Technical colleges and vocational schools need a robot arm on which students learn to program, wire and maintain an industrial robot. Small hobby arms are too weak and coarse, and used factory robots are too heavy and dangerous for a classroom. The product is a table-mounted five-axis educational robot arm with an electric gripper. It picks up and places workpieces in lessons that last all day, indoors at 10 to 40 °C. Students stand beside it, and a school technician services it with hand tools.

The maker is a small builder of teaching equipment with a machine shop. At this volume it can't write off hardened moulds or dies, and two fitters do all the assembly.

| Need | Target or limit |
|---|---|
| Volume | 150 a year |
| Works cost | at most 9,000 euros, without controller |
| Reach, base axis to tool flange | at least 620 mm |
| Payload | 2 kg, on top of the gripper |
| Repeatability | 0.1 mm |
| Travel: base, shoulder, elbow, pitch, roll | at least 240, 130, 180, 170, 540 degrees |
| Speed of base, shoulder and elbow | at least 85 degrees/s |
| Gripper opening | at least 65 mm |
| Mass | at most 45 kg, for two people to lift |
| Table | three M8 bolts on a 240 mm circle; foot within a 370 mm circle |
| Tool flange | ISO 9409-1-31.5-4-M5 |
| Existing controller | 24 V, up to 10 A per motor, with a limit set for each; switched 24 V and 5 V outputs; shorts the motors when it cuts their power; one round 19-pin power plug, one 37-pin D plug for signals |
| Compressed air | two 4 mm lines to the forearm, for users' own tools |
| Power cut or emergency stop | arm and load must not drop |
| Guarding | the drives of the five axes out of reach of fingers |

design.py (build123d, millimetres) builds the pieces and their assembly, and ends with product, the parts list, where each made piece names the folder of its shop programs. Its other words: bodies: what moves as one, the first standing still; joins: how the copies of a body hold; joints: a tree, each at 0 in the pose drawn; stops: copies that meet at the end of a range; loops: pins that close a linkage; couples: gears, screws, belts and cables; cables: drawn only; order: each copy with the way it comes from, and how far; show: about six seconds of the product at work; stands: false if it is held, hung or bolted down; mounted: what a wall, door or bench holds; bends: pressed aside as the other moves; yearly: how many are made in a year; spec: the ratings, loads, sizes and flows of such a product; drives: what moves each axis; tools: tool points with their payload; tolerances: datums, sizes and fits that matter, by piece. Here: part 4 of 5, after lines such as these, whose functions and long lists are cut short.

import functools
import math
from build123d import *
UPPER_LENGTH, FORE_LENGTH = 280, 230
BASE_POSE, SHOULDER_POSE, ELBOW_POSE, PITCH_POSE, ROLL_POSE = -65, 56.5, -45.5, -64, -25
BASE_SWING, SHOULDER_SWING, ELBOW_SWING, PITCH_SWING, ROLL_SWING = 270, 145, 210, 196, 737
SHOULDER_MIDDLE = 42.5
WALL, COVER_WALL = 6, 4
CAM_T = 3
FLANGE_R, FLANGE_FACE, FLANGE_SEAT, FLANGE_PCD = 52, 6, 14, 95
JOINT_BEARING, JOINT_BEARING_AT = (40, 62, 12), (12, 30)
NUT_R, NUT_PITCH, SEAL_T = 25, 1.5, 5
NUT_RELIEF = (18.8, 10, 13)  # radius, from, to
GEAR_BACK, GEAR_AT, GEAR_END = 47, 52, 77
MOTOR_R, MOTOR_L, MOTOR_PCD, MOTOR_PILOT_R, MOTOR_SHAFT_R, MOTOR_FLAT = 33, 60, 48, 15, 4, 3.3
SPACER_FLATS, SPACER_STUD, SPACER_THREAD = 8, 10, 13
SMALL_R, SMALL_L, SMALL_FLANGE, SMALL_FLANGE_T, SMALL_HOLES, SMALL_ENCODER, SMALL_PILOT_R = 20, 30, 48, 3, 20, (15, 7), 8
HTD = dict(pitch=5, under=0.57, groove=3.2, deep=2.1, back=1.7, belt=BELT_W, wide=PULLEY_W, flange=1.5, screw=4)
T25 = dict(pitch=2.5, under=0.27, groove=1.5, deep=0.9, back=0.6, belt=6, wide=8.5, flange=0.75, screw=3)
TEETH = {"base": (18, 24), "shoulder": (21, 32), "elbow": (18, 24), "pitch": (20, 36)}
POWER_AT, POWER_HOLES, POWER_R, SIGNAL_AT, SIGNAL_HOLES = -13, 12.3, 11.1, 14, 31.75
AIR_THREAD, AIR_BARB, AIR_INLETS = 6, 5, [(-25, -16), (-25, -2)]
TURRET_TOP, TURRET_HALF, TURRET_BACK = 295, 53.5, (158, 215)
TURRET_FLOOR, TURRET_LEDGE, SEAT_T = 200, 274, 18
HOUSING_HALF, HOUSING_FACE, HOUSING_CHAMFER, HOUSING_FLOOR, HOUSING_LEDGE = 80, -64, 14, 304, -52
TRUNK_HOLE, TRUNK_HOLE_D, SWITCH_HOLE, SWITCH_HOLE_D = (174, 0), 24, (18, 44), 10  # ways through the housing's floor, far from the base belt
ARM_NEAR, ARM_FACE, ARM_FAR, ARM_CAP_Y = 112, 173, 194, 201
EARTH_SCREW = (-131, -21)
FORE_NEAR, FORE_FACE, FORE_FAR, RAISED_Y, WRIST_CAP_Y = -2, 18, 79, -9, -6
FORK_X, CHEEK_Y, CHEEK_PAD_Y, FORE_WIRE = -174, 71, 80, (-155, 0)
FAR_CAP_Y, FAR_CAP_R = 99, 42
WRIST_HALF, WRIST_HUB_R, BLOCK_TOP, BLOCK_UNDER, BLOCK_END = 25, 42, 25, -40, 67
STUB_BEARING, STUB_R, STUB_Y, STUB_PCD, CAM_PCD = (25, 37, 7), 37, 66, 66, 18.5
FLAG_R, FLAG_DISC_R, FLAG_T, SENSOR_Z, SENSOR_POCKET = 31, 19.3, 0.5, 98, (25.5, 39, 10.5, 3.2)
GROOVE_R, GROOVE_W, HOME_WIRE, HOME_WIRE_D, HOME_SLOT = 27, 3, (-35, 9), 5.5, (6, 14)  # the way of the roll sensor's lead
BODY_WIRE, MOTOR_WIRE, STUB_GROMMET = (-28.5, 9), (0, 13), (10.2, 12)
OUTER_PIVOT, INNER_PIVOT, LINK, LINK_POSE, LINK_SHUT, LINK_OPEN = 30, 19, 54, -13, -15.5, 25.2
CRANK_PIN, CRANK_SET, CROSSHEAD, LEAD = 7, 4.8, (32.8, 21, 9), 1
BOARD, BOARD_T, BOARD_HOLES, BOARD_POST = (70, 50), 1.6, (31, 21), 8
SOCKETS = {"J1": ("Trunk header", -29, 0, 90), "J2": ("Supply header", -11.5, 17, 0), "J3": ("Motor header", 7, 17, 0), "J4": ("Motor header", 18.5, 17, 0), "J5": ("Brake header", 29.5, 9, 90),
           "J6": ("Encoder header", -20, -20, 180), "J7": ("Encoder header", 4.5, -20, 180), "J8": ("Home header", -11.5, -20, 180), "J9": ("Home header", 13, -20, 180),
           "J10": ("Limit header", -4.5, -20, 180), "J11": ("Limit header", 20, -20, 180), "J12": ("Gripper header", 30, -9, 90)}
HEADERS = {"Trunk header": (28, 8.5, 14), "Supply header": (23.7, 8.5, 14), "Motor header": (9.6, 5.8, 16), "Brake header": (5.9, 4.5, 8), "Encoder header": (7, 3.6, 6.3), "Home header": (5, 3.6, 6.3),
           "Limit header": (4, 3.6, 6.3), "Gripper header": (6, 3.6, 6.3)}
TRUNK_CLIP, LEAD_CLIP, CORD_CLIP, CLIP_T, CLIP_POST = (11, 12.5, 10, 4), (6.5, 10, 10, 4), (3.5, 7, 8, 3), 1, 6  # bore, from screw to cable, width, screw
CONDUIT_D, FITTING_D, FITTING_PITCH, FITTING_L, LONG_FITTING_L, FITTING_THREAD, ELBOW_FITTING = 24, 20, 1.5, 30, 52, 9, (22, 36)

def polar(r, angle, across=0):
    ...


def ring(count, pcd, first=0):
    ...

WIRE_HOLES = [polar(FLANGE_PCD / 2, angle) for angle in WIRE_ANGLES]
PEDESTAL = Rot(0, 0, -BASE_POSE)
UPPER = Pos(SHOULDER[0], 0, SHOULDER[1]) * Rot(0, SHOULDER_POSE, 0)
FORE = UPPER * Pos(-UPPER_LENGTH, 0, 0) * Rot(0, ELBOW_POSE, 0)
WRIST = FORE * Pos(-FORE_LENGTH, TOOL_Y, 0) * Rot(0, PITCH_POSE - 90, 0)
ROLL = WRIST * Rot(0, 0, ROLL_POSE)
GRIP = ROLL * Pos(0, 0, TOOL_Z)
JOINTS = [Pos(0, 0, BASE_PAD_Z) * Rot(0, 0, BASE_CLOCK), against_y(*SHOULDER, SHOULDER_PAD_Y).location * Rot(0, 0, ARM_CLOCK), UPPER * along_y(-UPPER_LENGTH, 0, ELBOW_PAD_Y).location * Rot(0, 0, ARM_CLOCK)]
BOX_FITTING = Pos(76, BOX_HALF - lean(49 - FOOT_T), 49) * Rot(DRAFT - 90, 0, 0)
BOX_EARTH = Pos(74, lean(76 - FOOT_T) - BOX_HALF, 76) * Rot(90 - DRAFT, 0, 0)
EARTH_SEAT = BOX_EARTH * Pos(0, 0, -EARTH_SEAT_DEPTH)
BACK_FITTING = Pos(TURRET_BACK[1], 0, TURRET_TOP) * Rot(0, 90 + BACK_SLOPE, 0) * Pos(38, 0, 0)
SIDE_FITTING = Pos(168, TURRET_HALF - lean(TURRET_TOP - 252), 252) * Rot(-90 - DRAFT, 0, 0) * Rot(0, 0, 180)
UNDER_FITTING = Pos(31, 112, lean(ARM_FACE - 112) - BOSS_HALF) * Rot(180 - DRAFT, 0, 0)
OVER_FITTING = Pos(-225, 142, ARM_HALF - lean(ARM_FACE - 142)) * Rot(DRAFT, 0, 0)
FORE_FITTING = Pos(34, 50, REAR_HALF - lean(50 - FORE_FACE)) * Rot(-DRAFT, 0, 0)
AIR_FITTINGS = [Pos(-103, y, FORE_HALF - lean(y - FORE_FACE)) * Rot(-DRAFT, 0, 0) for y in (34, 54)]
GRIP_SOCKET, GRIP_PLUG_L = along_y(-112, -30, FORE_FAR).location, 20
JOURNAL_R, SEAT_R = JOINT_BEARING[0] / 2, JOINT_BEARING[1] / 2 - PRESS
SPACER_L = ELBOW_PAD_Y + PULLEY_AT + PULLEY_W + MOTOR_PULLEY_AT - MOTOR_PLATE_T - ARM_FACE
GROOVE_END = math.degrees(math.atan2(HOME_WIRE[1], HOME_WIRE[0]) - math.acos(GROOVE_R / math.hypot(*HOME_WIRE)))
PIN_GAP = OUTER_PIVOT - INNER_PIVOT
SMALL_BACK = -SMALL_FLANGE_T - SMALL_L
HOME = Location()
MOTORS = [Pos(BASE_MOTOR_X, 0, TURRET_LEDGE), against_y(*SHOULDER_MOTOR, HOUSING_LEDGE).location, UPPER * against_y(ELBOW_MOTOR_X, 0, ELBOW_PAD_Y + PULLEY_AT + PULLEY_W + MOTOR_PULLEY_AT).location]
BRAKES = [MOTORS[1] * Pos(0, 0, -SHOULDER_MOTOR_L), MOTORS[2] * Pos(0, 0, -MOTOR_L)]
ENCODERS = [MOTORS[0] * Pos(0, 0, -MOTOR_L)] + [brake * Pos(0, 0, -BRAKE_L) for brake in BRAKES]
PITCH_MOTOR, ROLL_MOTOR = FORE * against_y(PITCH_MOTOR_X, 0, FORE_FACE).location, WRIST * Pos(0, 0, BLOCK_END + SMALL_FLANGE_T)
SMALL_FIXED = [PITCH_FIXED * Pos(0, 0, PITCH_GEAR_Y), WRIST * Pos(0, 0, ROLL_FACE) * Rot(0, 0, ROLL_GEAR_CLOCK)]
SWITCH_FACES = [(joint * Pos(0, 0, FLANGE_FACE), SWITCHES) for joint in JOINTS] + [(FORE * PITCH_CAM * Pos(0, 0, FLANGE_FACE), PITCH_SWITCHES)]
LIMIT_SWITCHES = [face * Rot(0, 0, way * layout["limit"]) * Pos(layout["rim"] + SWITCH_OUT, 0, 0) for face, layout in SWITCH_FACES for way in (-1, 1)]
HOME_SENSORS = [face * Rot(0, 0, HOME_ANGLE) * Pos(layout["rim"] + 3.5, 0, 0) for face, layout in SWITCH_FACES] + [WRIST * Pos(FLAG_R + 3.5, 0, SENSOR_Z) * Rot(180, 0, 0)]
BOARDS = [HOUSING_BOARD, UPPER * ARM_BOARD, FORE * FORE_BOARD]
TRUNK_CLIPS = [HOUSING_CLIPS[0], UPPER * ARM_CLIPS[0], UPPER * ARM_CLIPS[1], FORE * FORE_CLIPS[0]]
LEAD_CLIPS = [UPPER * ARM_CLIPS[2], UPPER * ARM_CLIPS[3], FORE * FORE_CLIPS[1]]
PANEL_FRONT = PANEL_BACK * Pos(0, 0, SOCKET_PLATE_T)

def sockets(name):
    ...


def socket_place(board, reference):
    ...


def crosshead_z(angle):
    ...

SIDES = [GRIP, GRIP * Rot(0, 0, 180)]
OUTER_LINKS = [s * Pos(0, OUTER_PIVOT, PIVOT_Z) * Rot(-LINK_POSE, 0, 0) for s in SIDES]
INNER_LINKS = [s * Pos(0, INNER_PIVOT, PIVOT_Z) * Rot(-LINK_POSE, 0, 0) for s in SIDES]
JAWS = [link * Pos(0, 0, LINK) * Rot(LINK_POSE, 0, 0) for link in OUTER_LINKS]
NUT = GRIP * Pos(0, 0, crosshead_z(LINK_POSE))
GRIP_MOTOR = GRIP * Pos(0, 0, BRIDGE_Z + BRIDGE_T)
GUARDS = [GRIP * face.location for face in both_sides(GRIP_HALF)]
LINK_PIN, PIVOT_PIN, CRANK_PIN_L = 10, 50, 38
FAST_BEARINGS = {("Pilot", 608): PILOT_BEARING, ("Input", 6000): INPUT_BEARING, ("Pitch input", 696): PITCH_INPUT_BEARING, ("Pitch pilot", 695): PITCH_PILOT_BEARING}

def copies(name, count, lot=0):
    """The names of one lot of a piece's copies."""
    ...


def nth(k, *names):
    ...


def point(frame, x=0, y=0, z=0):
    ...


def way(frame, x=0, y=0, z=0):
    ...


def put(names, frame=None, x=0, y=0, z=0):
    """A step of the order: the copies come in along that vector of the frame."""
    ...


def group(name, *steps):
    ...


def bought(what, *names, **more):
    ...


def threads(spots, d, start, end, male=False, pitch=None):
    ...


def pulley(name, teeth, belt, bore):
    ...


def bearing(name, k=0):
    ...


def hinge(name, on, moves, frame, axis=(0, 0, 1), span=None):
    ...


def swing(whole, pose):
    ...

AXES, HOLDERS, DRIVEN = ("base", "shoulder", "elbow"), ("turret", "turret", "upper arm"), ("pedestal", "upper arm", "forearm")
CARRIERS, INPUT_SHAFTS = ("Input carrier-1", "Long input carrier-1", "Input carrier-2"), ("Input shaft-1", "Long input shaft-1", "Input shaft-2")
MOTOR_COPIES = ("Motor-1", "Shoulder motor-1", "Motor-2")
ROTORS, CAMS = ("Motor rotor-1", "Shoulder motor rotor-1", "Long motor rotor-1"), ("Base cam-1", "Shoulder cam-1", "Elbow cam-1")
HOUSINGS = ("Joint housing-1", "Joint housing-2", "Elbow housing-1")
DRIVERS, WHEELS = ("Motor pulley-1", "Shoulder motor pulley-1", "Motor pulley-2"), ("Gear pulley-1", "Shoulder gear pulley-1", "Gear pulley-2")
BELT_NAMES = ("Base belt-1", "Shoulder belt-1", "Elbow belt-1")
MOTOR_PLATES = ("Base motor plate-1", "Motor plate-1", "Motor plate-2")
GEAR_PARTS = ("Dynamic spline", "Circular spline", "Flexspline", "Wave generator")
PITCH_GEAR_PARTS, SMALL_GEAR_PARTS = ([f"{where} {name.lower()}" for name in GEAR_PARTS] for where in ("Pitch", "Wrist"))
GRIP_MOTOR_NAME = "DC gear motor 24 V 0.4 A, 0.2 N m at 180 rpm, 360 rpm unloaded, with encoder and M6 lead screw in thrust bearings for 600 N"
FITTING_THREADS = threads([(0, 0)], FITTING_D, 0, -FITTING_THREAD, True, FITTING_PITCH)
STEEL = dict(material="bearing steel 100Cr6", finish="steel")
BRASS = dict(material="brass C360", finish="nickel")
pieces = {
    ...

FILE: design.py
    **bought(GRIP_MOTOR_NAME, "Lead screw", grams=9, material="steel C45", finish="steel", threads=threads([(0, 0)], 6, -1, -23, True)),
    **bought("angular contact ball bearing 71908, 40 x 62 x 12", "Joint bearing inner", "Joint bearing outer", grams=55, **STEEL),
    **bought("sealed ball bearing 61810, 50 x 65 x 7", "Pitch bearing inner", "Pitch bearing outer", grams=26, **STEEL),
    **bought("sealed ball bearing 61707, 35 x 44 x 5", "Roll bearing inner", "Roll bearing outer", grams=8, **STEEL),
    **bought("BEARING 6805", "Stub bearing inner", "Stub bearing outer"),
    **{f"{name} bearing {part}": {"bought": f"sealed ball bearing {number}-2RZ C3, {size[0]} x {size[1]} x {size[2]}", **STEEL} for (name, number), size in FAST_BEARINGS.items() for part in ("inner", "outer")},
    **bought("radial lip seal 50 x 62 x 5", "Lip seal", material="rubber NBR", finish="black rubber", grams=6),
    **bought("bearing preload wave washer 17.3 x 21.7 x 0.2, 1.9 high when free, 25 N at 1", "Wave washer", material="spring steel", finish="steel", flexible=True),
    **bought("bearing preload wave washer 9.8 x 12.8 x 0.2, 1.2 high when free, 15 N at 0.8", "Small wave washer", material="spring steel", finish="steel", flexible=True),
    **bought(f"hexagon stand-off M5 x {SPACER_L}, male and female", "Motor spacer", material="free-cutting steel 11SMnPb30", finish="zinc steel",
             threads=threads([(0, 0)], 5, 0, -SPACER_STUD, True) + threads([(0, 0)], 5, SPACER_L, SPACER_L - SPACER_THREAD)),
    **{name: {"bought": f"cable P-clip for {size[0]}", "material": "PA6", "finish": "black plastic"} for name, size in (("Trunk clip", TRUNK_CLIP), ("Lead clip", LEAD_CLIP), ("Cord clip", CORD_CLIP))},
    **bought("parallel key DIN 6885 A 3 x 3 x 14", "Key", material="steel C45", finish="steel"),
    **pulley("Motor pulley", TEETH["base"][0], HTD, 8), **pulley("Gear pulley", TEETH["base"][1], HTD, 10),
    **pulley("Shoulder motor pulley", TEETH["shoulder"][0], HTD, 8), **pulley("Shoulder gear pulley", TEETH["shoulder"][1], HTD, 10),
    **pulley("Pitch motor pulley", TEETH["pitch"][0], T25, 6), **pulley("Pitch gear pulley", TEETH["pitch"][1], T25, 6),
    **{f"{axis} belt": {"bought": f"timing belt {size}", "material": "rubber CR", "finish": "black rubber"} for axis, size in (("Base", "325-5M-9"), ("Shoulder", "600-5M-9"), ("Elbow", "1050-5M-9"), ("Pitch", "540-T2.5-6"))},
    **bought("microswitch 30 V 1 A, with leaf lever and leads", "Limit switch", material="PBT-GF30", finish="black plastic", grams=1),
    **bought("microswitch 30 V 1 A, with leaf lever and leads", "Switch lever", material="stainless spring steel 301", finish="stainless steel", flexible=True),
    **bought("sleeve grommet for a hole of 12, 20 long", "Stub grommet", material="rubber NBR", finish="black rubber"),
    **bought("grommet for a hole of 6 in sheet of 1.5", "Wire grommet", material="rubber NBR", finish="black rubber"),
    **bought("self-adhesive rubber grip pad 16 x 40 x 1.5", "Finger pad", material="rubber NBR", finish="black rubber"),
    **bought("slotted optical sensor 5 V, with lead", "Home sensor", material="PC", finish="black plastic", grams=1),
    **bought("stop pin M4, head 7 x 7, class 12.9", "Hard stop", material="alloy steel 42CrMo4", finish="blackened steel", grams=2, threads=threads([(0, 0)], 4, 0, -5, True)),
    **bought("conduit fitting M20 x 1.5, with strain relief", "Conduit fitting", threads=FITTING_THREADS, **BRASS),
    **bought("long conduit fitting M20 x 1.5, with strain relief", "Long conduit fitting", threads=FITTING_THREADS, **BRASS),
    **bought("swivel conduit elbow M20 x 1.5, with strain relief", "Conduit elbow", material="PA6", finish="#3a3740 plastic", threads=FITTING_THREADS),
    **bought("bulkhead air fitting M5, for 4 mm tube", "Air fitting", threads=threads([(0, 0)], 5, 0, -AIR_THREAD, True), **BRASS),
    **bought("panel socket M8, 6 pins, 30 V 1.5 A, with its plug", "Gripper socket", threads=threads([(0, 0)], 8, 0, -9, True, 1), **BRASS),
    **bought("round panel socket, shell 16, 19 removable crimp pins, 13 A", "Power socket", material="aluminium A380", finish="#4a4d3a paint", grams=30),
    **bought("D-sub socket DC-37, with removable crimp contacts", "Signal socket", material="steel DC01", finish="nickel", grams=18),
    **bought("D-sub jack post, M3 stud", "Jack post", threads=threads([(0, 0)], 3, 0, -6, True), **BRASS),
    **{name: {"bought": what, "material": "PA6", "finish": finish} for name, what, finish in (
        ("Trunk header", "box header 2 x 8 with keyed plug", "grey plastic"), ("Supply header", "JST VH header, 6 pins, 10 A, with plug", "white plastic"),
        ("Motor header", "Micro-Fit header, 2 pins, 10 A, with latching plug", "black plastic"), ("Brake header", "JST PH header, 2 pins, 2 A, with plug", "white plastic"),
        *[(f"{name} header", f"JST SH header, {pins} pins, 1 A, with plug", "white plastic") for name, pins in (("Encoder", 5), ("Gripper", 4), ("Home", 3), ("Limit", 2))])},
    **{name: {"bought": size, "finish": "blackened steel"} for size, names in {
        "ISO4762 M2x6": ["Sensor screw"], "ISO4762 M2x10": ["Switch screw"], "ISO4762 M3x6": ["Pitch motor screw"], "ISO4762 M3x8": ["Cam screw", "Bridge screw", "Board screw"],
        "ISO4762 M3x12": ["Wrist cap screw", "Encoder screw", "Web screw", "Roll housing screw", "Finger screw"], "ISO4762 M3x16": ["Brake screw", "Gear plate screw"], "ISO4762 M3x20": ["Trunnion screw"],
        "ISO4762 M4x10": ["Motor screw", "Socket plate screw"], "ISO4762 M4x12": ["Carrier screw", "Small plate screw"], "ISO4762 M4x16": ["Front cover screw", "Output ring screw", "Fixed ring screw", "Pitch plate screw"],
        "ISO4762 M4x25": ["Rear cover screw"], "ISO4762 M5x10": ["Gripper screw"], "ISO4762 M5x16": ["Plate screw"], "ISO4762 M5x20": ["Shoulder cover screw", "Arm cover screw", "Ochre cover screw", "Flange screw"],
        "ISO4762 M5x30": ["Tail screw"], "ISO4762 M6x12": ["Stop screw"], "ISO4762 M6x20": ["Turret bolt"], "ISO4762 M6x35": ["Hub screw"],
        "ISO7380 M3x6": ["Disc screw", "Socket screw", "Roll shaft screw", "Roll cover screw", "Guard screw"], "ISO7380 M3x8": ["Cord clip screw"], "ISO7380 M4x8": ["Lid screw", "Clip screw"],
        "ISO7380 M5x12": ["Earth screw"], "ISO7380 M5x20": ["Base earth screw"],
        "ISO10642 M3x6": ["Gripper motor screw"], "ISO10642 M3x8": ["Stub screw", "Roll ring screw"], "ISO10642 M4x12": ["Adapter screw"], "ISO10642 M6x16": ["Tool flange screw"],
        "ISO4026 M3x4": ["Pitch set screw", "Roll set screw"], "ISO4026 M4x6": ["Motor set screw", "Gear set screw"]}.items() for name in names},
    **bought("ISO4032 M5", "Earth nut"), **bought("ISO7089 M5", "Plate washer"), **bought("ISO7089 M4", "Small plate washer"), **bought("ISO7089 M3", "Trunnion washer"),
    **bought("ISO2338 4x12", "Turret dowel", "Pitch plate dowel"), **bought("ISO2338 4x16", "Hub dowel"), **bought("ISO2338 5x12", "Gripper dowel"),
    **bought("ISO2338 3x10", "Roll dowel", "Cam dowel", "Frame pin", "Outer jaw pin", "Inner jaw pin"), **bought(f"ISO2338 3x{CRANK_PIN_L}", "Crank pin"), **bought(f"ISO2338 3x{PIVOT_PIN}", "Pivot pin"),
}
pieces["Output shaft"]["threads"] = threads([(0, 0)], 2 * JOURNAL_R, CAM_T, NUT_RELIEF[1], True, NUT_PITCH)
pieces["Preload nut"]["threads"] = threads([(0, 0)], 2 * JOURNAL_R, CAM_T + 0.3, JOINT_BEARING_AT[0], False, NUT_PITCH)


def stops(k):
    return nth(k, "Stop screw") if k < 3 else copies("Hard stop", 2)


def switchgear(k):
    return copies("Limit switch", 2, k) + copies("Switch lever", 2, k) + copies("Switch screw", 4, k) + nth(k, "Home sensor") + copies("Sensor screw", 2, k) + stops(k)


def headers(k):
    return [copy for name in HEADERS for copy in copies(name, len(sockets(name)), k)]


CLIPS = (["Trunk clip-1"], ["Trunk clip-2", "Trunk clip-3", "Lead clip-1", "Lead clip-2"], ["Trunk clip-4", "Lead clip-3"])
CLIP_SCREWS = [[f"Clip screw-{n}" for n in numbers] for numbers in ((1,), (2, 3, 5, 6), (4, 7))]


def board_parts(k):
    return nth(k, "Junction board") + copies("Board screw", 4, k) + headers(k) + CLIPS[k] + CLIP_SCREWS[k]


bodies = {
    "pedestal": ["Pedestal-1"],
    "turret": ["Turret-1", "Shoulder housing-1", "Shoulder cover-1", "Lid-1", "Long conduit fitting-1", "Conduit elbow-2", *copies("Turret bolt", 4), *copies("Turret dowel", 2), *copies("Shoulder cover screw", 2),
               *copies("Lid screw", 4), *copies("Plate screw", 8), "Brake-1", *copies("Brake screw", 3), *board_parts(0)],
    "upper arm": ["Upper arm-1", "Arm cover-1", "Ochre cover-1", "Tail screw-1", "Earth screw-1", "Earth nut-1", *copies("Arm cover screw", 4), *copies("Ochre cover screw", 3), *copies("Plate screw", 4, 2),
                  *copies("Motor spacer", 4), "Brake-2", *copies("Brake screw", 3, 1), *copies("Conduit fitting", 2), *board_parts(1)],
    "forearm": [*nth(0, "Forearm", "Forearm cover", "Wrist cap", "Elbow disc", "Wrist motor", "Wrist encoder", "Pitch motor plate", "Pitch belt", "Pitch circular spline", "Small wear washer", "Pitch plate", "Trunnion",
                     "Pitch bearing inner", "Pitch input bearing outer", "Stub bearing outer", "Gripper socket"), *copies("Front cover screw", 2), *copies("Rear cover screw", 2), *copies("Disc screw", 2),
                *copies("Wrist cap screw", 3), *copies("Pitch motor screw", 4), *copies("Small plate washer", 4), *copies("Small plate screw", 4), *copies("Pitch plate screw", 4), *copies("Pitch plate dowel", 2),
                *copies("Trunnion washer", 6), *copies("Trunnion screw", 6), *copies("Air fitting", 2, 1), "Conduit fitting-3", *switchgear(3), *board_parts(2)],
    "wrist": [*nth(0, "Wrist body", "Wrist stub", "Stub grommet", "Pitch cam", "Pitch dynamic spline", "Pitch flexspline", "Pitch bearing outer", "Pitch pilot bearing outer", "Small wave washer", "Stub bearing inner",
                   "Gear plate", "Wrist circular spline", "Roll housing", "Roll cover"), *nth(1, "Wrist motor", "Wrist encoder"), "Small wear washer-2", "Small wear washer-3", "Home sensor-5", *copies("Sensor screw", 2, 4),
              *copies("Web screw", 6), *copies("Stub screw", 4), *copies("Cam screw", 2), *copies("Cam dowel", 2), *copies("Roll ring screw", 6), *copies("Gear plate screw", 4), *copies("Roll housing screw", 4),
              *copies("Roll cover screw", 4), *copies("Roll bearing outer", 2)],
    "hand": [*nth(0, "Roll shaft", "Roll spacer", "Roll shim", "Roll flag", "Tool flange", "Tool flange screw", "Roll dowel", "Wrist dynamic spline", "Wrist flexspline", "Gripper adapter", "Gripper dowel", "Gripper frame",
                  "Gripper bridge", "Gripper motor", "Side guard", "Cord guard", "Wire grommet", "Cord clip", "Cord clip screw"), "Small wear washer-4", *copies("Roll shaft screw", 6), *copies("Roll bearing inner", 2),
             *copies("Gripper screw", 4), *copies("Adapter screw", 2), *copies("Guard screw", 3), *copies("Bridge screw", 2), *copies("Gripper motor screw", 2), *copies("Frame pin", 4)],
    "pitch input": [*nth(0, "Pitch shaft", "Pitch wave generator", "Pitch gear pulley", "Pitch input bearing inner", "Pitch pilot bearing inner"), "Pitch set screw-2"],
    "pitch rotor": nth(0, "Wrist rotor", "Pitch motor pulley", "Pitch set screw"),
    "roll rotor": ["Wrist rotor-2", *nth(0, "Wrist wave generator", "Roll set screw")],
    "lead screw": ["Lead screw-1"],
    "crosshead": ["Crosshead-1", *copies("Crank pin", 2)],
}

# The ranges are the controller's. Axes 1 to 4 trip a limit switch at each end. Their stops lie 12 degrees beyond (pitch: 4.6); the drives brake from top speed within 11 (pitch: 4).
# Roll is limited in software: the controller keeps its turn when it is switched off, and homes to the nearest flag.
joints = [
    hinge("base", "pedestal", "turret", JOINTS[0], span=swing(BASE_SWING, BASE_POSE)),
    hinge("shoulder", "turret", "upper arm", JOINTS[1], (0, 0, -1), swing(SHOULDER_SWING, SHOULDER_POSE - SHOULDER_MIDDLE)),
    hinge("elbow", "upper arm", "forearm", JOINTS[2], span=swing(ELBOW_SWING, ELBOW_POSE)),
    hinge("pitch", "forearm", "wrist", WRIST, (0, 1, 0), swing(PITCH_SWING, PITCH_POSE)),
    hinge("roll", "wrist", "hand", GRIP, span=swing(ROLL_SWING, ROLL_POSE)),
    {"name": "grip", "type": "slide", "on": "hand", "moves": "crosshead", "at": point(NUT), "axis": way(NUT, z=1), "range": [round(crosshead_z(angle) - crosshead_z(LINK_POSE), 2) for angle in (LINK_SHUT, LINK_OPEN)]},
    hinge("pitch input", "forearm", "pitch input", SMALL_FIXED[0]),
    hinge("pitch rotor", "forearm", "pitch rotor", PITCH_MOTOR, (0, 0, -1)),
    hinge("roll rotor", "wrist", "roll rotor", ROLL_MOTOR),
    hinge("lead screw", "hand", "lead screw", GRIP_MOTOR),
]
couples = [
    {"follows": "pitch input", "drive": "pitch", "ratio": -100, "between": nth(0, "Pitch wave generator", "Pitch flexspline"), "unit": True},
    {"follows": "pitch rotor", "drive": "pitch input", "between": nth(0, "Pitch motor pulley", "Pitch gear pulley"), "belt": "Pitch belt-1"},
    {"follows": "roll rotor", "drive": "roll", "ratio": -100, "between": nth(0, "Wrist wave generator", "Wrist flexspline"), "unit": True},
    {"follows": "lead screw", "drive": "grip", "ratio": -360 / LEAD, "between": ["Lead screw-1", "Crosshead-1"]},
]
# A fast bearing is pressed on its shaft only. Its outer ring slides in its seat, and a wave washer under the pilot bearing holds both against the far shoulder.
pressed = [("Trunnion-1", "Pitch bearing inner-1"), ("Wrist body-1", "Pitch bearing outer-1"), ("Pitch shaft-1", "Pitch input bearing inner-1"), ("Pitch shaft-1", "Pitch pilot bearing inner-1"),
           ("Wrist stub-1", "Stub bearing inner-1"), ("Forearm-1", "Stub bearing outer-1"), ("Roll shaft-1", "Roll dowel-1"), ("Gripper adapter-1", "Gripper dowel-1"),
           *[(holder, copy) for holder, name, count in (("Roll shaft-1", "Roll bearing inner", 2), ("Roll housing-1", "Roll bearing outer", 2), ("Turret-1", "Turret dowel", 2), ("Forearm-1", "Pitch plate dowel", 2),
                                                        ("Wrist stub-1", "Cam dowel", 2), ("Crosshead-1", "Crank pin", 2), ("Gripper frame-1", "Frame pin", 4)) for copy in copies(name, count)]]
loops = []

for k, axis in enumerate(AXES):
    bodies[HOLDERS[k]] += [HOUSINGS[k], *nth(k, "Lip seal", "Circular spline", "Input bearing outer", "Encoder"), MOTOR_COPIES[k], MOTOR_PLATES[k], CARRIERS[k], BELT_NAMES[k], f"Wear washer-{2 * k + 2}",
                           *copies("Joint bearing outer", 2, k), *copies("Fixed ring screw", 6, k), *copies("Carrier screw", 6, k), *copies("Flange screw", 5, k), *copies("Encoder screw", 2, k),
                           *copies("Motor screw", 4, k), *copies("Plate washer", 4, k), *switchgear(k)]
    bodies[DRIVEN[k]] += [*nth(k, "Output shaft", "Joint spacer", "Preload nut", "Dynamic spline", "Flexspline", "Pilot bearing outer", "Wave washer", "Hub dowel", "Hub plate"), CAMS[k], f"Wear washer-{2 * k + 1}", *copies("Joint bearing inner", 2, k),
                          *copies("Output ring screw", 6, k), *copies("Hub screw", 6, k)]
    bodies[axis + " input"] = [INPUT_SHAFTS[k], WHEELS[k], *nth(k, "Wave generator", "Key", "Pilot bearing inner", "Input bearing inner", "Gear set screw")]
    bodies[axis + " rotor"] = [ROTORS[k], DRIVERS[k], *nth(k, "Code wheel", "Motor set screw"), *(nth(k - 1, "Brake disc") if k else [])]
    sense = (0, 0, -1 if axis == "shoulder" else 1)
    joints += [hinge(axis + " input", HOLDERS[k], axis + " input", JOINTS[k] * Pos(0, 0, GEAR_END), sense), hinge(axis + " rotor", HOLDERS[k], axis + " rotor", MOTORS[k], (0, 0, -1 if k else 1))]
    couples += [{"follows": axis + " input", "drive": axis, "ratio": -160 if k else 160, "between": nth(k, "Wave generator", "Flexspline"), "unit": True},
                {"follows": axis + " rotor", "drive": axis + " input", "between": [DRIVERS[k], WHEELS[k]], "belt": BELT_NAMES[k]}]
    pressed += [(f"Output shaft-{k + 1}", copy) for copy in nth(2 * k + 1, "Joint bearing inner") + nth(k, "Hub dowel")]
    pressed += [(HOUSINGS[k], copy) for copy in copies("Joint bearing outer", 2, k) + nth(k, "Lip seal")]
    pressed += [(INPUT_SHAFTS[k], copy) for copy in nth(k, "Pilot bearing inner", "Input bearing inner", "Key")]
    pressed += [(ROTORS[k], f"Code wheel-{k + 1}")]

for k, hand in enumerate(("far", "near")):
    bodies[hand + " crank"] = [*copies("Inner link", 2, k), f"Pivot pin-{k + 1}"]
    bodies[hand + " link"] = nth(k, "Outer link")
    bodies[hand + " jaw"] = [*nth(k, "Jaw", "Finger", "Finger pad"), *copies("Outer jaw pin", 2, k), *copies("Inner jaw pin", 2, k), *copies("Finger screw", 2, k)]
    joints += [hinge(hand + " crank", "hand", hand + " crank", INNER_LINKS[k], (-1, 0, 0)), hinge(hand + " link", "hand", hand + " link", OUTER_LINKS[k], (-1, 0, 0)),
               hinge(hand + " jaw", hand + " link", hand + " jaw", JAWS[k], (1, 0, 0))]
    loops += [{"between": [hand + " crank", hand + " jaw"], "at": point(JAWS[k], y=-PIN_GAP), "axis": way(JAWS[k], x=1)},
              {"between": [hand + " crank", "crosshead"], "type": "slot", "at": point(SIDES[k], 0, CRANK_PIN, crosshead_z(LINK_POSE)), "axis": way(SIDES[k], x=1), "along": way(INNER_LINKS[k], 0, *polar(1, CRANK_SET))}]
    pressed += [(f"Pivot pin-{k + 1}", copy) for copy in copies("Inner link", 2, k)] + [(f"Jaw-{k + 1}", copy) for copy in copies("Outer jaw pin", 2, k) + copies("Inner jaw pin", 2, k)]


def switch_steps(k):
    face = SWITCH_FACES[k][0]
    return [put(copies("Limit switch", 2, k) + copies("Switch lever", 2, k) + nth(k, "Home sensor") + stops(k), face, z=-20), put(copies("Switch screw", 4, k) + copies("Sensor screw", 2, k), face, z=-20)]


def cartridge_steps(k):
    """A joint cartridge, built on the bench. The output shaft is pressed into the inner bearing against a tube that stands in the empty outer seat.
    The spacer and the outer bearing slide over the shaft, and the bearing is pressed into the housing by its outer ring."""
    j, axis = JOINTS[k], AXES[k]
    return [
        group(axis + " input", put(INPUT_SHAFTS[k]), put(nth(k, "Key"), j, x=10), put(bearing("Input bearing", k), j, z=40), put(nth(k, *GEAR_PARTS), j, z=-40), put(bearing("Pilot bearing", k), j, z=-20)),
        group(axis + " gear", put(nth(k, "Output shaft")), put(nth(k, "Hub dowel"), j, z=-30), put(nth(k, "Wave washer"), j, z=20), put(f"Wear washer-{2 * k + 1}", j, z=20), put(f"@{axis} input", j, z=30),
              put(copies("Output ring screw", 6, k), j, z=-75), put(f"Wear washer-{2 * k + 2}", j, z=90)),
        group(axis + " cartridge", put(HOUSINGS[k]), put(bearing("Joint bearing", 2 * k + 1), j, z=60), put(f"@{axis} gear", j, z=110), put(nth(k, "Joint spacer"), j, z=-55),
              put(bearing("Joint bearing", 2 * k), j, z=-45), put(nth(k, "Preload nut"), j, z=-35), put(nth(k, "Lip seal"), j, z=-35), put(CARRIERS[k], j, z=90), put(copies("Fixed ring screw", 6, k) + copies("Carrier screw", 6, k), j, z=30),
              put(WHEELS[k], j, z=20), put(nth(k, "Gear set screw"), j, x=30), *switch_steps(k))]


def motor_steps(k):
    """A motor with its brake, encoder, plate and pulley, built on the bench."""
    m = MOTORS[k]
    brake_steps = [put(nth(k - 1, "Brake", "Brake disc"), m, z=-30), put(copies("Brake screw", 3, k - 1), m, z=-25)] if k else []
    return [group(AXES[k] + " motor", put([MOTOR_COPIES[k], ROTORS[k]]), *brake_steps, put(nth(k, "Encoder", "Code wheel"), m, z=-20), put(copies("Encoder screw", 2, k), m, z=-20), put(MOTOR_PLATES[k], m, z=25),
                  put(copies("Motor screw", 4, k), m, z=20), put(DRIVERS[k], m, z=20), put(nth(k, "Motor set screw"), m, x=60))]


def mount_steps(k):
    j = JOINTS[k]
    return [put(f"@{AXES[k]} cartridge", j, z=-170), put(copies("Flange screw", 5, k), j, z=-30), put(CAMS[k], j, z=-30)]


def board_steps(k):
    name = f"board {k + 1}"
    return [group(name, put(nth(k, "Junction board")), put(headers(k), BOARDS[k], z=20))], [put("@" + name, BOARDS[k], z=140), put(CLIPS[k], BOARDS[k], z=140), put(copies("Board screw", 4, k) + CLIP_SCREWS[k], BOARDS[k], z=30)]


def belt_step(name):
    return {"put": [name], "in_place": "wound"}


CRANK_WAY = polar(40, CRANK_SET)
# Cap screws are class 12.9. The preload nuts, the set screws and all screws in the drives, the wrist and the gripper go in with medium thread locker;
# The five gears are packed with strain wave gear grease, behind lip seals or sealed bearings. The lead screw and the gripper's pins get lithium grease with MoS2.
order = [
    *[step for k in range(3) for step in cartridge_steps(k) + motor_steps(k) + board_steps(k)[0]],
    group("socket plate", put("Socket plate-1"), put(["Power socket-1", "Signal socket-1", *copies("Air fitting", 2)], PANEL_FRONT, z=20), put(copies("Socket screw", 4) + copies("Jack post", 2), PANEL_FRONT, z=20)),
    group("turret", put("Turret-1"), *mount_steps(0), put(copies("Turret dowel", 2), HOME, z=20), put("Long conduit fitting-1", BACK_FITTING, z=20), put("Conduit elbow-2", SIDE_FITTING, z=20)),
    group("upper arm", put("Upper arm-1"), *mount_steps(2), put("Conduit fitting-1", UPPER * UNDER_FITTING, z=20), put("Conduit fitting-2", UPPER * OVER_FITTING, z=20), put("Earth screw-1", UPPER, y=-20),
          put("Earth nut-1", UPPER, y=60), *board_steps(1)[1], put("Ochre cover-1", UPPER, y=-40), put(copies("Ochre cover screw", 3), UPPER, y=-40)),
    group("forearm", put("Forearm-1"), put(bearing("Stub bearing"), FORE, y=-60), put(copies("Pitch plate dowel", 2), FORE, y=-20), *switch_steps(3), put("Conduit fitting-3", FORE * FORE_FITTING, z=20),
          put(copies("Air fitting", 2, 1), FORE * AIR_FITTINGS[0], z=20), put("Gripper socket-1", FORE, y=20), *board_steps(2)[1]),
    group("pitch motor", put(nth(0, "Wrist motor", "Wrist rotor", "Wrist encoder")), put("Pitch motor plate-1", PITCH_MOTOR, z=20), put(copies("Pitch motor screw", 4), PITCH_MOTOR, z=-45),
          put("Pitch motor pulley-1", PITCH_MOTOR, z=20), put("Pitch set screw-1", PITCH_MOTOR, x=50)),
    group("roll gear", put("Gear plate-1"), put("Small wear washer-3", ROLL, z=20), put(nth(0, *SMALL_GEAR_PARTS), ROLL, z=20), put(copies("Roll ring screw", 6), ROLL, z=-20), put("Small wear washer-4", ROLL, z=20)),
    group("roll shaft", put("Roll shaft-1"), put("Roll dowel-1", ROLL, z=20)),
    group("roll housing", put("Roll housing-1"), put(bearing("Roll bearing"), ROLL, z=-30), put("Roll spacer-1", ROLL, z=20), put(bearing("Roll bearing", 1), ROLL, z=20)),
    group("pitch input", put("Pitch shaft-1"), put(bearing("Pitch input bearing"), FORE, y=-20), put(nth(0, *PITCH_GEAR_PARTS), FORE, y=30), put(bearing("Pitch pilot bearing"), FORE, y=20)),
    group("stub", put("Wrist stub-1"), put(copies("Cam dowel", 2), FORE, y=20)),
    # The pitch bearing is pressed on the trunnion first, and then into the wrist body by its outer ring, which stands clear of the trunnion's collar.
    group("trunnion", put("Trunnion-1"), put(bearing("Pitch bearing"), FORE, y=20)),
    group("wrist", put("Wrist body-1"), put("Small wave washer-1", FORE, y=-40), put("Small wear washer-2", FORE, y=-40), put("@pitch input", FORE, y=-40), put(copies("Web screw", 6), FORE, y=40),
          put("Small wear washer-1", FORE, y=-30), put("@trunnion", FORE, y=-30), put(nth(1, "Wrist motor", "Wrist rotor", "Wrist encoder"), WRIST, z=50),
          put("@roll gear", WRIST, z=30), put(copies("Gear plate screw", 4), WRIST, z=50), put("Roll set screw-1", WRIST, x=50), put("@roll shaft", WRIST, z=20), put(copies("Roll shaft screw", 6), WRIST, z=30),
          put("@roll housing", WRIST, z=40), put(copies("Roll housing screw", 4), WRIST, z=-20), put("Home sensor-5", WRIST, z=20), put(copies("Sensor screw", 2, 4), WRIST, z=20),
          put("Roll shim-1", WRIST, z=20), put("Roll flag-1", WRIST, z=20), put("Tool flange-1", WRIST, z=20), put("Tool flange screw-1", WRIST, z=25), put("Roll cover-1", WRIST, z=20),
          put(copies("Roll cover screw", 4), WRIST, z=20), put("Pitch plate-1", FORE, y=-20), put("Pitch gear pulley-1", FORE, y=-20), put("Pitch set screw-2", FORE, x=110),
          put(copies("Trunnion washer", 6), FORE, y=-20), put(copies("Trunnion screw", 6), FORE, y=-30), put("@stub", FORE, y=20), put(copies("Stub screw", 4), FORE, y=20)),
    group("adapter", put("Gripper adapter-1"), put("Gripper dowel-1", GRIP, z=-20)),
    group("cord guard", put("Cord guard-1"), put("Wire grommet-1", GUARDS[1], z=20)),
    group("crosshead", put("Crosshead-1"), put(copies("Crank pin", 2), GRIP, x=40)),
    group("gripper motor", put(["Gripper motor-1", "Lead screw-1"]), put("Gripper bridge-1", GRIP, z=-30), put(copies("Gripper motor screw", 2), GRIP, z=-30)),
    *[group(f"finger {k + 1}", put(nth(k, "Jaw")), put(nth(k, "Finger"), JAWS[k], y=-20), put(nth(k, "Finger pad"), JAWS[k], y=-20), put(copies("Finger screw", 2, k), JAWS[k], y=20)) for k in range(2)],
    group("gripper", put("Gripper frame-1"), put("@crosshead", GRIP, z=30), put("@gripper motor", GRIP, z=50), put(copies("Bridge screw", 2), GRIP, z=60),
          *[step for k in range(2) for step in (put(copies("Inner link", 2, k), INNER_LINKS[k], 0, *CRANK_WAY), put(nth(k, "Pivot pin"), GRIP, x=60))],
          *[step for k in range(2) for step in (
              put(f"@finger {k + 1}", GRIP, z=30), put(f"Inner jaw pin-{2 * k + 1}", JAWS[k], x=-15), put(f"Inner jaw pin-{2 * k + 2}", JAWS[k], x=15), put(nth(k, "Outer link"), OUTER_LINKS[k], y=30),
              put(nth(2 * k, "Frame pin", "Outer jaw pin"), JAWS[k], x=-15), put(nth(2 * k + 1, "Frame pin", "Outer jaw pin"), JAWS[k], x=15))],
          put("Side guard-1", GUARDS[0], z=20), put(copies("Guard screw", 2), GUARDS[0], z=20), put("@cord guard", GUARDS[1], z=20), put("Cord clip-1", GUARDS[1], z=20),
          put(["Guard screw-3", "Cord clip screw-1"], GUARDS[1], z=20)),
    # The pedestal is built on a frame that is open below, for the hub screws.
    put("Pedestal-1"), put("Base earth screw-1", PEDESTAL * BOX_EARTH, z=30), put("Earth nut-2", PEDESTAL * BOX_EARTH, z=-15),
    put("Conduit elbow-1", PEDESTAL * BOX_FITTING, z=20), put("@socket plate", PANEL_FRONT, z=80), put(copies("Socket plate screw", 4), PANEL_FRONT, z=20),
    put("@turret", HOME, z=30), put("Hub plate-1", HOME, z=-190), put(copies("Hub screw", 6), HOME, z=-40),
    put("@base motor", HOME, z=110), belt_step(BELT_NAMES[0]), put(copies("Plate washer", 4), HOME, z=30), put(copies("Plate screw", 4), HOME, z=40),
    put("Shoulder housing-1", HOME, z=20), put(copies("Turret bolt", 4), HOME, z=150), *board_steps(0)[1], *mount_steps(1),
    put("@upper arm", HOME, y=120), put("Hub plate-2", HOME, y=100), put(copies("Hub screw", 6, 1), HOME, y=100),
    put("@shoulder motor", HOME, y=-120), belt_step(BELT_NAMES[1]), put(copies("Plate washer", 4, 1), HOME, y=-20), put(copies("Plate screw", 4, 1), HOME, y=-30),
    put("@forearm", HOME, y=-30), put("Hub plate-3", HOME, y=-90), put(copies("Hub screw", 6, 2), HOME, y=-90),
    put(copies("Motor spacer", 4), HOME, y=20), put("@elbow motor", HOME, y=40), belt_step(BELT_NAMES[2]), put(copies("Plate washer", 4, 2), HOME, y=90), put(copies("Plate screw", 4, 2), HOME, y=130),
    put("@wrist", HOME, y=-90), put(copies("Pitch plate screw", 4), HOME, y=-30), put("Pitch cam-1", HOME, y=20), put(copies("Cam screw", 2), HOME, y=20), put("Stub grommet-1", HOME, y=30),
    put("@pitch motor", HOME, y=-60), belt_step("Pitch belt-1"), put(copies("Small plate washer", 4), HOME, y=-20), put(copies("Small plate screw", 4), HOME, y=-20),
    put("Shoulder cover-1", HOME, y=-30), put(copies("Shoulder cover screw", 2), HOME, y=-40), put("Lid-1", HOME, z=20), put(copies("Lid screw", 4), HOME, z=20),
    put("Arm cover-1", HOME, y=120), put(copies("Arm cover screw", 4), HOME, y=40), put("Tail screw-1", HOME, y=-75),
    put("Forearm cover-1", HOME, y=-30), put(copies("Front cover screw", 2) + copies("Rear cover screw", 2), HOME, y=-40), put("Elbow disc-1", HOME, y=-20), put(copies("Disc screw", 2), HOME, y=-20),
    put("Wrist cap-1", HOME, y=20), put(copies("Wrist cap screw", 3), HOME, y=30),
    put("@adapter", GRIP, z=20), put(copies("Gripper screw", 4), GRIP, z=25), put("@gripper", GRIP, z=20), put("Adapter screw-1", GUARDS[0], z=20), put("Adapter screw-2", GUARDS[1], z=20),
]


# ---- Cables
def run(body, frame, *points):
    """Points on a cable's way, in a frame; three more numbers give its direction there."""
    return [[body, point(frame, *p[:3]), way(frame, *p[3:]) if p[3:] else None] for p in points]


def back(stations):
    return [[body, spot, heading and [-v for v in heading]] for body, spot, heading in reversed(stations)]


def cable(kind, *runs):
    stations = [station for part in runs for station in part]
    for before, here, after in zip(stations, stations[1:], stations[2:]):
        heading = (Vector(here[1]) - Vector(before[1])).normalized() + (Vector(after[1]) - Vector(here[1])).normalized()
        here[2] = here[2] or [round(v, 4) for v in heading.normalized()]
    return {"d": kind[0], "finish": kind[1], "through": stations}


def plug(k, reference, along=0):
    return run(BOARD_LINKS[k], socket_place(BOARDS[k], reference), (along, 0, HEADERS[SOCKETS[reference][0]][2], 0, 0, -1))


def gland(body, fitting, name):
    """A cable of the harness, where it leaves its conduit and enters the link."""
    return run(body, fitting, (*BUNDLE[name], 14, 0, 0, -1), (*BUNDLE[name], -FITTING_THREAD, 0, 0, -1))


def held(body, clip, size, place):
    """Through a clip's loop, along its y."""
    bore, reach, wide, _ = size
    return run(body, clip, *[(reach + place[0], end * wide / 2, bore / 2 + CLIP_T + place[1], 0, 1, 0) for end in (-1, 1)])


def trunk_clipped(k, place):
    return held(("turret", "upper arm", "upper arm", "forearm")[k], TRUNK_CLIPS[k], TRUNK_CLIP, TRUNK_PLACES[place])


def along_arm(place):
    """From the shoulder toward the elbow, on the wall opposite the belt."""
    return trunk_clipped(2, place) + trunk_clipped(1, place)


def along_tail(place):
    """From behind the elbow motor toward the board, on the wall opposite the belt."""
    return [station for clip in LEAD_CLIPS[1::-1] for station in held("upper arm", clip, LEAD_CLIP, TAIL_PLACES[place])]


def from_wrist(place):
    return held("forearm", LEAD_CLIPS[2], LEAD_CLIP, WRIST_PLACES[place])


def mouth(body, fitting, length=FITTING_L):
    return run(body, fitting, (0, 0, length - 14, 0, 0, 1), (0, 0, length, 0, 0, 1))


def elbow_mouth(body, fitting):
    return mouth(body, fitting * Pos(0, 0, ELBOW_FITTING[0]) * Rot(0, 90, 0), ELBOW_FITTING[1])


def wire_hole(k, n):
    return run(HOLDERS[k], JOINTS[k], (*WIRE_HOLES[n], FLANGE_FACE + 3, 0, 0, 1), (*WIRE_HOLES[n], FLANGE_SEAT + SEAT_T, 0, 0, 1))


def floor_hole(centre, place):
    """Up through the shoulder housing's floor."""
    return run("turret", Pos(*centre), (*place, TURRET_TOP, 0, 0, 1), (*place, HOUSING_FLOOR, 0, 0, 1))


def limit_lead(k):
    return run(HOLDERS[k], LIMIT_SWITCHES[2 * k + 1], (2.4, -6.4, -5, 0, -1, 0)) + wire_hole(k, 0)


def home_lead(k):
    return run(HOLDERS[k], HOME_SENSORS[k], (1.2, 3, -7, 0, 1, 0)) + run(HOLDERS[k], JOINTS[k], (*polar(FLANGE_PCD / 2 - 2, 85), 0)) + wire_hole(k, 1)


def roll_home_lead():
    """Round the groove under the flag, and back through the roll housing's wall and the gear plate into the wrist body."""
    z, way_out = SENSOR_Z + 2.5, polar(1, GROOVE_END + 90)
    groove = [(*polar(GROOVE_R, angle), z, *polar(1, angle + 90), 0) for angle in (30, 75, GROOVE_END)]
    hole = [(HOME_WIRE[0] + ahead * way_out[0], HOME_WIRE[1] + ahead * way_out[1]) for ahead in (-6, 1.6)]
    return run("wrist", HOME_SENSORS[4], (-6.5, -3, -1.5, 0, -1, 0)) + run("wrist", WRIST, *groove, (*hole[0], z, *way_out, 0), (*hole[1], z - 8, 0, 0, -1), (*HOME_WIRE, BLOCK_END + 1, 0, 0, -1),
                                                                           (*BODY_WIRE, BLOCK_END - HOME_SLOT[1] - 3, 0, 0, -1), (*BODY_WIRE, 20, 0, 0, -1))


def wrist_way(z):
    """Through the hollow stub, under the wrist cap and into the forearm."""
    start, end, top = -FORE_LENGTH, FORE_WIRE[0], FAR_CAP_Y - 4
    return run("forearm", FORE, (start, STUB_Y + 2, z, 0, 1, 0), (start, top - 11, z, 0, 1, 0), (start + 11, top, z, 1, 0, 0), (end - 11, top, z, 1, 0, 0), (end, top - 11, z, 0, -1, 0),
               (end, FORE_FAR - WALL + 2, z, 0, -1, 0))


def coil():
    """790 mm of coiled cord behind the wrist; it pays out what the gripper's collar winds up in a turn each way."""
    (x, y, z), steps = COIL_AT, range(round(6 * COIL_TURNS) + 1)
    return run("forearm", FORE, *[(x - COIL_PITCH * k / 6, y + polar(COIL_R, 60 * k)[0], z + polar(COIL_R, 60 * k)[1], -COIL_PITCH / math.tau, *polar(COIL_R, 60 * k + 90)) for k in steps])


def earth(k):
    """A power cable's earth core, on a ring terminal under a board's screw."""
    (x, y), top = BOARD_HOLES, BOARD_T + HEADERS["Supply header"][2]
    return run(BOARD_LINKS[k], BOARDS[k], (-x, y, BOARD_T + 3, 0, 0, 1), (-x, y, top, 0, 0, 1), (-x + 9, y - 2, top + 9, 9, -2, 0)) + plug(k, "J2", -2)


CONDUIT, POWER, SIGNAL, AIR = (CONDUIT_D, "#3d3844 plastic"), (4.5, "black rubber"), (3.5, "grey plastic"), (4, "#3f7fd0 plastic")
MOTOR_LEAD, ENCODER_LEAD, THIN_MOTOR_LEAD, THIN_ENCODER_LEAD = (3, "red plastic"), (3, "grey plastic"), (2.5, "red plastic"), (2.5, "grey plastic")
BRAKE_LEAD, SENSOR_LEAD, LIMIT_LEAD, EARTH_LEAD, GRIPPER_LEAD = (2, "orange plastic"), (2, "white plastic"), (1.5, "yellow plastic"), (2, "green plastic"), (3.5, "black rubber")
BOARD_LINKS = ("turret", "upper arm", "forearm")
# Where the cables lie side by side in a fitting's bore, in the clips and in the floor's holes
BUNDLE = dict(zip(("power 3", "power 1", "signal 1", "air 1", "power 2", "signal 2", "air 2", "signal 3"), [(0, 0), *ring(7, 10)]))
TRUNK_PLACES, TAIL_PLACES, WRIST_PLACES, FLOOR_PLACES = ring(4, 6) + ring(4, 9, 45), ring(3, 3.5), ring(5, 4), ring(4, 12, 45)
AIR_END = -AIR_THREAD - AIR_BARB
COIL_R, COIL_TURNS, COIL_PITCH, COIL_AT, CORD_BEND = 12, 10.5, 4.8, (-146, 117, -12), 10.5
BOX, UNDER, OVER, TOP = PEDESTAL * BOX_FITTING, UPPER * UNDER_FITTING, UPPER * OVER_FITTING, FORE * FORE_FITTING

# The controller stands in its own cabinet and holds the supplies, the amplifiers and the stop button. The button cuts the motor and brake rails, and its relay shorts each motor, which brakes it.
# Motor rail, 24 V: one PWM amplifier for each motor, limited to 10 A on axes 1 and 2, 5.2 A on the elbow, 2.8 A on the pitch, 3.6 A on the roll and 0.6 A on the gripper.
# Brake rail, 24 V 0.5 A: one output for each of the two brakes, which close when it is cut.
# Signal rail, 5 V 1.5 A. Each encoder, home sensor and pair of limit switches has its own controller input.
# Each board has its own power cable from the round socket to J2 (7 cores with thin ETFE walls, 0.75 mm2 to the large motors; 17 of the 19 pins),
# and its own signal cable from the DC-37 socket to J1 (14 cores; 32 of the 37 pins). No core passes a board, and each lead has its own keyed plug.
# Board 1, shoulder housing: base motor J3, encoder J6, home J8, limits J10; shoulder motor J4, brake J5, encoder J7, home J9, limits J11.
# Board 2, upper arm: elbow motor J4, brake J5, encoder J7, home J9, limits J11.
# Board 3, forearm: pitch motor J3, encoder J6, home J8, limits J10; roll motor J4, encoder J7, home J9; gripper motor J5 and encoder J12, through the gripper's socket.
# The cables are made on the bench and drawn in from the boards toward the base, crimp contacts first; these latch into the sockets' inserts, and come out with a release tool.
# The small plugs pass the wire holes and the wrist's stub, so a cartridge, a motor or the wrist comes off with its leads.
# The earth pin reaches the pedestal and the upper arm at their earth screws, the shoulder housing and the forearm at a board's screw.
# The roll has no end: the controller limits it and keeps its count of turns, and homes it within half a turn of that count.
# The cables and two air tubes, for a pneumatic gripper, cross axes 1 to 3 inside the three conduits, where they are not drawn
# The conduits are 730, 605 and 450 long; with bends of three diameters the ends of the ranges take 670, 570 and 445.
cables = [
    cable(CONDUIT, mouth("turret", BACK_FITTING, LONG_FITTING_L), run("turret", HOME, (268, -1, 216), (357, -8, 100)), run("pedestal", HOME, (359, 53, 34), (265, 139, 12), (212, 171, 19), (72, 200, 47)), back(elbow_mouth("pedestal", BOX))),
    cable(CONDUIT, mouth("upper arm", UNDER), run("upper arm", HOME, (-157, 100, 289), (-192, 30, 211), (-161, 8, 149)), run("turret", HOME, (-93, 30, 114), (-20, 79, 136), (68, 83, 232)), back(elbow_mouth("turret", SIDE_FITTING))),
    cable(CONDUIT, mouth("forearm", TOP), run("forearm", HOME, (-151, 45, 745), (-94, 34, 761), (-27, 38, 732)), run("upper arm", HOME, (2, 67, 702), (1, 101, 670), (-28, 128, 645)), back(mouth("upper arm", OVER))),

    cable(POWER, run("pedestal", PANEL_FRONT, (5, POWER_AT - 3, -12, 0, 0, -1)), run("pedestal", PEDESTAL, (17, -24, 41), (48, -43, 15)), back(gland("pedestal", BOX, "power 1"))),
    cable(POWER, run("pedestal", PANEL_FRONT, (-5, POWER_AT - 3, -12, 0, 0, -1)), run("pedestal", PEDESTAL, (41, -27, 53), (28, -6, 40)), back(gland("pedestal", BOX, "power 2"))),
    cable(POWER, run("pedestal", PANEL_FRONT, (0, POWER_AT + 4, -12, 0, 0, -1)), run("pedestal", PEDESTAL, (24, -27, 56), (43, -35, 16)), back(gland("pedestal", BOX, "power 3"))),
    cable(SIGNAL, run("pedestal", PANEL_FRONT, (-15, SIGNAL_AT, -8, 0, 0, -1)), run("pedestal", PEDESTAL, (67, -8, 64), (67, 10, 40)), back(gland("pedestal", BOX, "signal 1"))),
    cable(SIGNAL, run("pedestal", PANEL_FRONT, (0, SIGNAL_AT, -8, 0, 0, -1)), run("pedestal", PEDESTAL, (78, 3, 78), (71, 19, 57)), back(gland("pedestal", BOX, "signal 2"))),
    cable(SIGNAL, run("pedestal", PANEL_FRONT, (15, SIGNAL_AT, -8, 0, 0, -1)), run("pedestal", PEDESTAL, (80, 16, 78), (77, 23, 59)), back(gland("pedestal", BOX, "signal 3"))),
    cable(AIR, run("pedestal", PANEL_FRONT, (*AIR_INLETS[0], AIR_END, 0, 0, -1)), run("pedestal", PEDESTAL, (70, -17, 50), (62, 5, 42)), back(gland("pedestal", BOX, "air 1"))),
    cable(AIR, run("pedestal", PANEL_FRONT, (*AIR_INLETS[1], AIR_END, 0, 0, -1)), run("pedestal", PEDESTAL, (69, -15, 71), (65, 6, 69)), back(gland("pedestal", BOX, "air 2"))),
    cable(EARTH_LEAD, run("pedestal", PANEL_FRONT, (-5, POWER_AT + 5, -12, 0, 0, -1)), run("pedestal", PEDESTAL, (78, -9, 66)), run("pedestal", PEDESTAL * EARTH_SEAT, (0, 0, -20, 0, 0, 1))),
    *[cable(EARTH_LEAD, earth(k)) for k in (0, 2)],

    cable(POWER, gland("turret", BACK_FITTING, "power 1"), run("turret", HOME, (177, 1, 272)), floor_hole(TRUNK_HOLE, FLOOR_PLACES[0]), run("turret", HOME, (177, 14, 323), (165, 49, 332)), trunk_clipped(0, 0), run("turret", HOME, (79, 29, 361), (65, 35, 374)), plug(0, "J2", 2)),
    cable(SIGNAL, gland("turret", BACK_FITTING, "signal 1"), run("turret", HOME, (178, -3, 286)), floor_hole(TRUNK_HOLE, FLOOR_PLACES[3]), run("turret", HOME, (180, 10, 326), (174, 43, 330)), trunk_clipped(0, 2), run("turret", HOME, (64, 29, 351), (47, 35, 359)), plug(0, "J1")),
    cable(POWER, gland("turret", BACK_FITTING, "power 2"), run("turret", HOME, (180, 6, 274), (171, 16, 271)), back(gland("turret", SIDE_FITTING, "power 2"))),
    cable(POWER, gland("turret", BACK_FITTING, "power 3"), run("turret", HOME, (152, -37, 281), (138, -32, 246)), back(gland("turret", SIDE_FITTING, "power 3"))),
    cable(SIGNAL, gland("turret", BACK_FITTING, "signal 2"), run("turret", HOME, (161, -16, 282), (151, -16, 251)), back(gland("turret", SIDE_FITTING, "signal 2"))),
    cable(SIGNAL, gland("turret", BACK_FITTING, "signal 3"), run("turret", HOME, (170, 0, 266), (159, 17, 257)), back(gland("turret", SIDE_FITTING, "signal 3"))),
    cable(AIR, gland("turret", BACK_FITTING, "air 1"), run("turret", HOME, (173, 10, 269), (165, 22, 263)), back(gland("turret", SIDE_FITTING, "air 1"))),
    cable(AIR, gland("turret", BACK_FITTING, "air 2"), run("turret", HOME, (161, -9, 265), (151, 7, 249)), back(gland("turret", SIDE_FITTING, "air 2"))),
    cable(MOTOR_LEAD, run("turret", MOTORS[0], (MOTOR_R, 0, 8 - MOTOR_L, 1, 0, 0)), run("turret", HOME, (156, -1, 227), (167, -3, 244)), floor_hole(TRUNK_HOLE, FLOOR_PLACES[2]), run("turret", HOME, (170, 6, 322), (163, 47, 329)), trunk_clipped(0, 1), run("turret", HOME, (90, 30, 361), (80, 35, 374)), plug(0, "J3")),
    cable(ENCODER_LEAD, run("turret", ENCODERS[0], (21, 0, -5, 1, 0, 0)), run("turret", HOME, (152, 1, 218), (167, 4, 248)), floor_hole(TRUNK_HOLE, FLOOR_PLACES[1]), run("turret", HOME, (171, 13, 319), (167, 54, 326)), trunk_clipped(0, 3), run("turret", HOME, (69, 40, 338), (55, 45, 341)), plug(0, "J6")),
    cable(LIMIT_LEAD, limit_lead(0), run("turret", HOME, (42, 16, 258), (25, 39, 278)), floor_hole(SWITCH_HOLE, (2, 0)), run("turret", HOME, (25, 44, 316), (59, 46, 338)), plug(0, "J10")),
    cable(SENSOR_LEAD, home_lead(0), floor_hole(SWITCH_HOLE, (-1, 0)), run("turret", HOME, (24, 43, 320), (53, 46, 338)), plug(0, "J8")),
    cable(MOTOR_LEAD, run("turret", MOTORS[1], (-MOTOR_R, 0, 8 - MOTOR_L, -1, 0, 0)), run("turret", HOME, (101, 11, 368)), plug(0, "J4")),
    cable(BRAKE_LEAD, run("turret", BRAKES[0], (-28, 0, -8, -1, 0, 0)), run("turret", HOME, (108, 38, 366)), plug(0, "J5")),
    cable(ENCODER_LEAD, run("turret", ENCODERS[1], (-21, 0, -5, -1, 0, 0)), run("turret", HOME, (104, 29, 353, -12, 1, -5), (87, 35, 346)), plug(0, "J7")),
    cable(LIMIT_LEAD, limit_lead(1), run("turret", HOME, (23, 30, 345), (79, 41, 341)), plug(0, "J11")),
    cable(SENSOR_LEAD, home_lead(1), run("turret", HOME, (-29, 30, 414), (39, 27, 373), (75, 40, 349)), plug(0, "J9")),

    cable(POWER, gland("upper arm", UNDER, "power 2"), run("upper arm", UPPER, (31, 126, -14), (63, 139, -11)), plug(1, "J2", 2)),
    cable(SIGNAL, gland("upper arm", UNDER, "signal 2"), run("upper arm", UPPER, (47, 131, -9), (57, 127, -2)), plug(1, "J1")),
    cable(POWER, gland("upper arm", UNDER, "power 3"), run("upper arm", UPPER, (22, 113, -10), (-65, 129, 5)), along_arm(0), run("upper arm", UPPER, (-202, 137, 8)), back(gland("upper arm", OVER, "power 3"))),
    cable(SIGNAL, gland("upper arm", UNDER, "signal 3"), run("upper arm", UPPER, (24, 119, -9), (-13, 130, 16)), along_arm(2), run("upper arm", UPPER, (-210, 137, 19)), back(gland("upper arm", OVER, "signal 3"))),
    cable(AIR, gland("upper arm", UNDER, "air 1"), run("upper arm", UPPER, (19, 112, -17), (-34, 129, 6)), along_arm(1), run("upper arm", UPPER, (-215, 145, 19)), back(gland("upper arm", OVER, "air 1"))),

    cable(AIR, gland("upper arm", UNDER, "air 2"), run("upper arm", UPPER, (22, 134, -16), (-35, 130, 11)), along_arm(3), run("upper arm", UPPER, (-215, 135, 18)), back(gland("upper arm", OVER, "air 2"))),
    cable(MOTOR_LEAD, run("upper arm", MOTORS[2], (MOTOR_R, 0, 8 - MOTOR_L, 1, 0, 0)), run("upper arm", UPPER, (247, 233, 2), (257, 191, 9), (237, 140, 12)), along_tail(0), run("upper arm", UPPER, (119, 135, -11)), plug(1, "J4")),
    cable(BRAKE_LEAD, run("upper arm", BRAKES[1], (28, 0, -8, 1, 0, 0)), run("upper arm", UPPER, (237, 251, 2), (247, 197, 10), (232, 141, 14)), along_tail(1), run("upper arm", UPPER, (128, 126, -2)), plug(1, "J5")),
    cable(ENCODER_LEAD, run("upper arm", ENCODERS[2], (21, 0, -5, 1, 0, 0)), run("upper arm", UPPER, (240, 257, 2), (253, 187, 13), (239, 140, 15)), along_tail(2), run("upper arm", UPPER, (106, 127, 19)), plug(1, "J7")),
    cable(LIMIT_LEAD, limit_lead(2), run("upper arm", UPPER, (-241, 128, 33), (-222, 134, 28)), back(along_arm(5)), run("upper arm", UPPER, (13, 133, 19), (97, 126, 22)), plug(1, "J11")),
    cable(SENSOR_LEAD, home_lead(2), run("upper arm", UPPER, (-237, 133, -29), (-168, 127, 4)), back(along_arm(7)), run("upper arm", UPPER, (-48, 122, 8), (90, 125, 24)), plug(1, "J9")),
    cable(EARTH_LEAD, run("upper arm", UPPER, (EARTH_SCREW[0] + 4, ARM_NEAR + WALL + 2, EARTH_SCREW[1], 1, 0, 0)), run("upper arm", UPPER, (-98, 133, 4)), back(trunk_clipped(2, 4)), run("upper arm", UPPER, (-33, 137, 0), (57, 138, -14)), plug(1, "J2", -2)),

    cable(POWER, gland("forearm", TOP, "power 3"), run("forearm", FORE, (22, 53, 24)), back(trunk_clipped(3, 0)), run("forearm", FORE, (-51, 32, 8), (-60, 34, -9)), plug(2, "J2", 2)),
    cable(SIGNAL, gland("forearm", TOP, "signal 3"), run("forearm", FORE, (28, 58, 24)), back(trunk_clipped(3, 2)), run("forearm", FORE, (-48, 36, 36), (-49, 27, 11)), plug(2, "J1")),
    cable(AIR, gland("forearm", TOP, "air 1"), run("forearm", FORE, (26, 55, 31)), back(trunk_clipped(3, 1)), run("forearm", FORE, (-27, 56, 27), (-91, 37, 18)), run("forearm", FORE * AIR_FITTINGS[0], (0, 0, AIR_END, 0, 0, 1))),
    cable(AIR, gland("forearm", TOP, "air 2"), run("forearm", FORE, (31, 49, 26), (19, 60, 19)), back(trunk_clipped(3, 3)), run("forearm", FORE, (-50, 54, 20), (-91, 53, 18)), run("forearm", FORE * AIR_FITTINGS[1], (0, 0, AIR_END, 0, 0, 1))),
    cable(THIN_MOTOR_LEAD, run("forearm", PITCH_MOTOR, (-SMALL_R, 0, SMALL_BACK + 7, -1, 0, 0)), run("forearm", FORE, (-60, 31, -11), (-74, 36, -15)), plug(2, "J3")),
    cable(THIN_ENCODER_LEAD, run("forearm", PITCH_MOTOR, (-SMALL_ENCODER[0], 0, SMALL_BACK - 3.5, -1, 0, 0)), run("forearm", FORE, (-38, 45, 10), (-48, 48, 17)), plug(2, "J6")),
    cable(LIMIT_LEAD, run("forearm", LIMIT_SWITCHES[7], (3.25, 0, -3, 1, 0, 0)), run("forearm", FORE, (-187, 84, 17), (-165, 87, 8)), run("forearm", FORE, (FORE_WIRE[0] - 3, 77, 4, 0, -1, 0)), run("forearm", FORE, (-153, 68, 4)), from_wrist(3), run("forearm", FORE, (-84, 46, 13), (-72, 48, 18)), plug(2, "J10")),
    cable(SENSOR_LEAD, run("forearm", HOME_SENSORS[3], (0, -3, -7.5, 0, -1, 0)), run("forearm", FORE, (-177, 94, 12), (-160, 89, 7)), run("forearm", FORE, (FORE_WIRE[0] + 1, 77, 5, 0, -1, 0)), run("forearm", FORE, (-149, 68, 3)), from_wrist(4), run("forearm", FORE, (-112, 63, 1), (-69, 47, 16)), plug(2, "J8")),
    cable(THIN_MOTOR_LEAD, run("wrist", ROLL_MOTOR, (0, 17.5, SMALL_BACK, 0, 0, -1)), run("wrist", WRIST, (-1, 13, 13), (-1, 17, 5)), wrist_way(-2.6), run("forearm", FORE, (-149, 65, -2)), from_wrist(0), run("forearm", FORE, (-101, 37, -3), (-93, 37, -12)), plug(2, "J4")),
    cable(THIN_ENCODER_LEAD, run("wrist", ROLL_MOTOR, (0, 9, SMALL_BACK - SMALL_ENCODER[1], 0, 0, -1)), run("wrist", WRIST, (1, 10, 18), (1, 15, 4)), wrist_way(0), run("forearm", FORE, (-148, 64, 1)), from_wrist(2), run("forearm", FORE, (-92, 45, 18), (-81, 48, 20)), plug(2, "J7")),
    cable(SENSOR_LEAD, roll_home_lead(), run("wrist", WRIST, (-23, 10, 8), (-4, 14, -1)), wrist_way(2.4), run("forearm", FORE, (-151, 62, 1)), from_wrist(1), run("forearm", FORE, (-113, 56, 2), (-94, 45, 14)), plug(2, "J9")),
    cable(BRAKE_LEAD, run("forearm", FORE * GRIP_SOCKET, (1.5, 0, -9, 0, 0, -1)), run("forearm", FORE, (-109, 50, -26), (-104, 46, -15)), plug(2, "J5")),
    cable(THIN_ENCODER_LEAD, run("forearm", FORE * GRIP_SOCKET, (-1.5, 0, -9, 0, 0, -1)), run("forearm", FORE, (-109, 47, -20), (-103, 44, -1)), plug(2, "J12")),
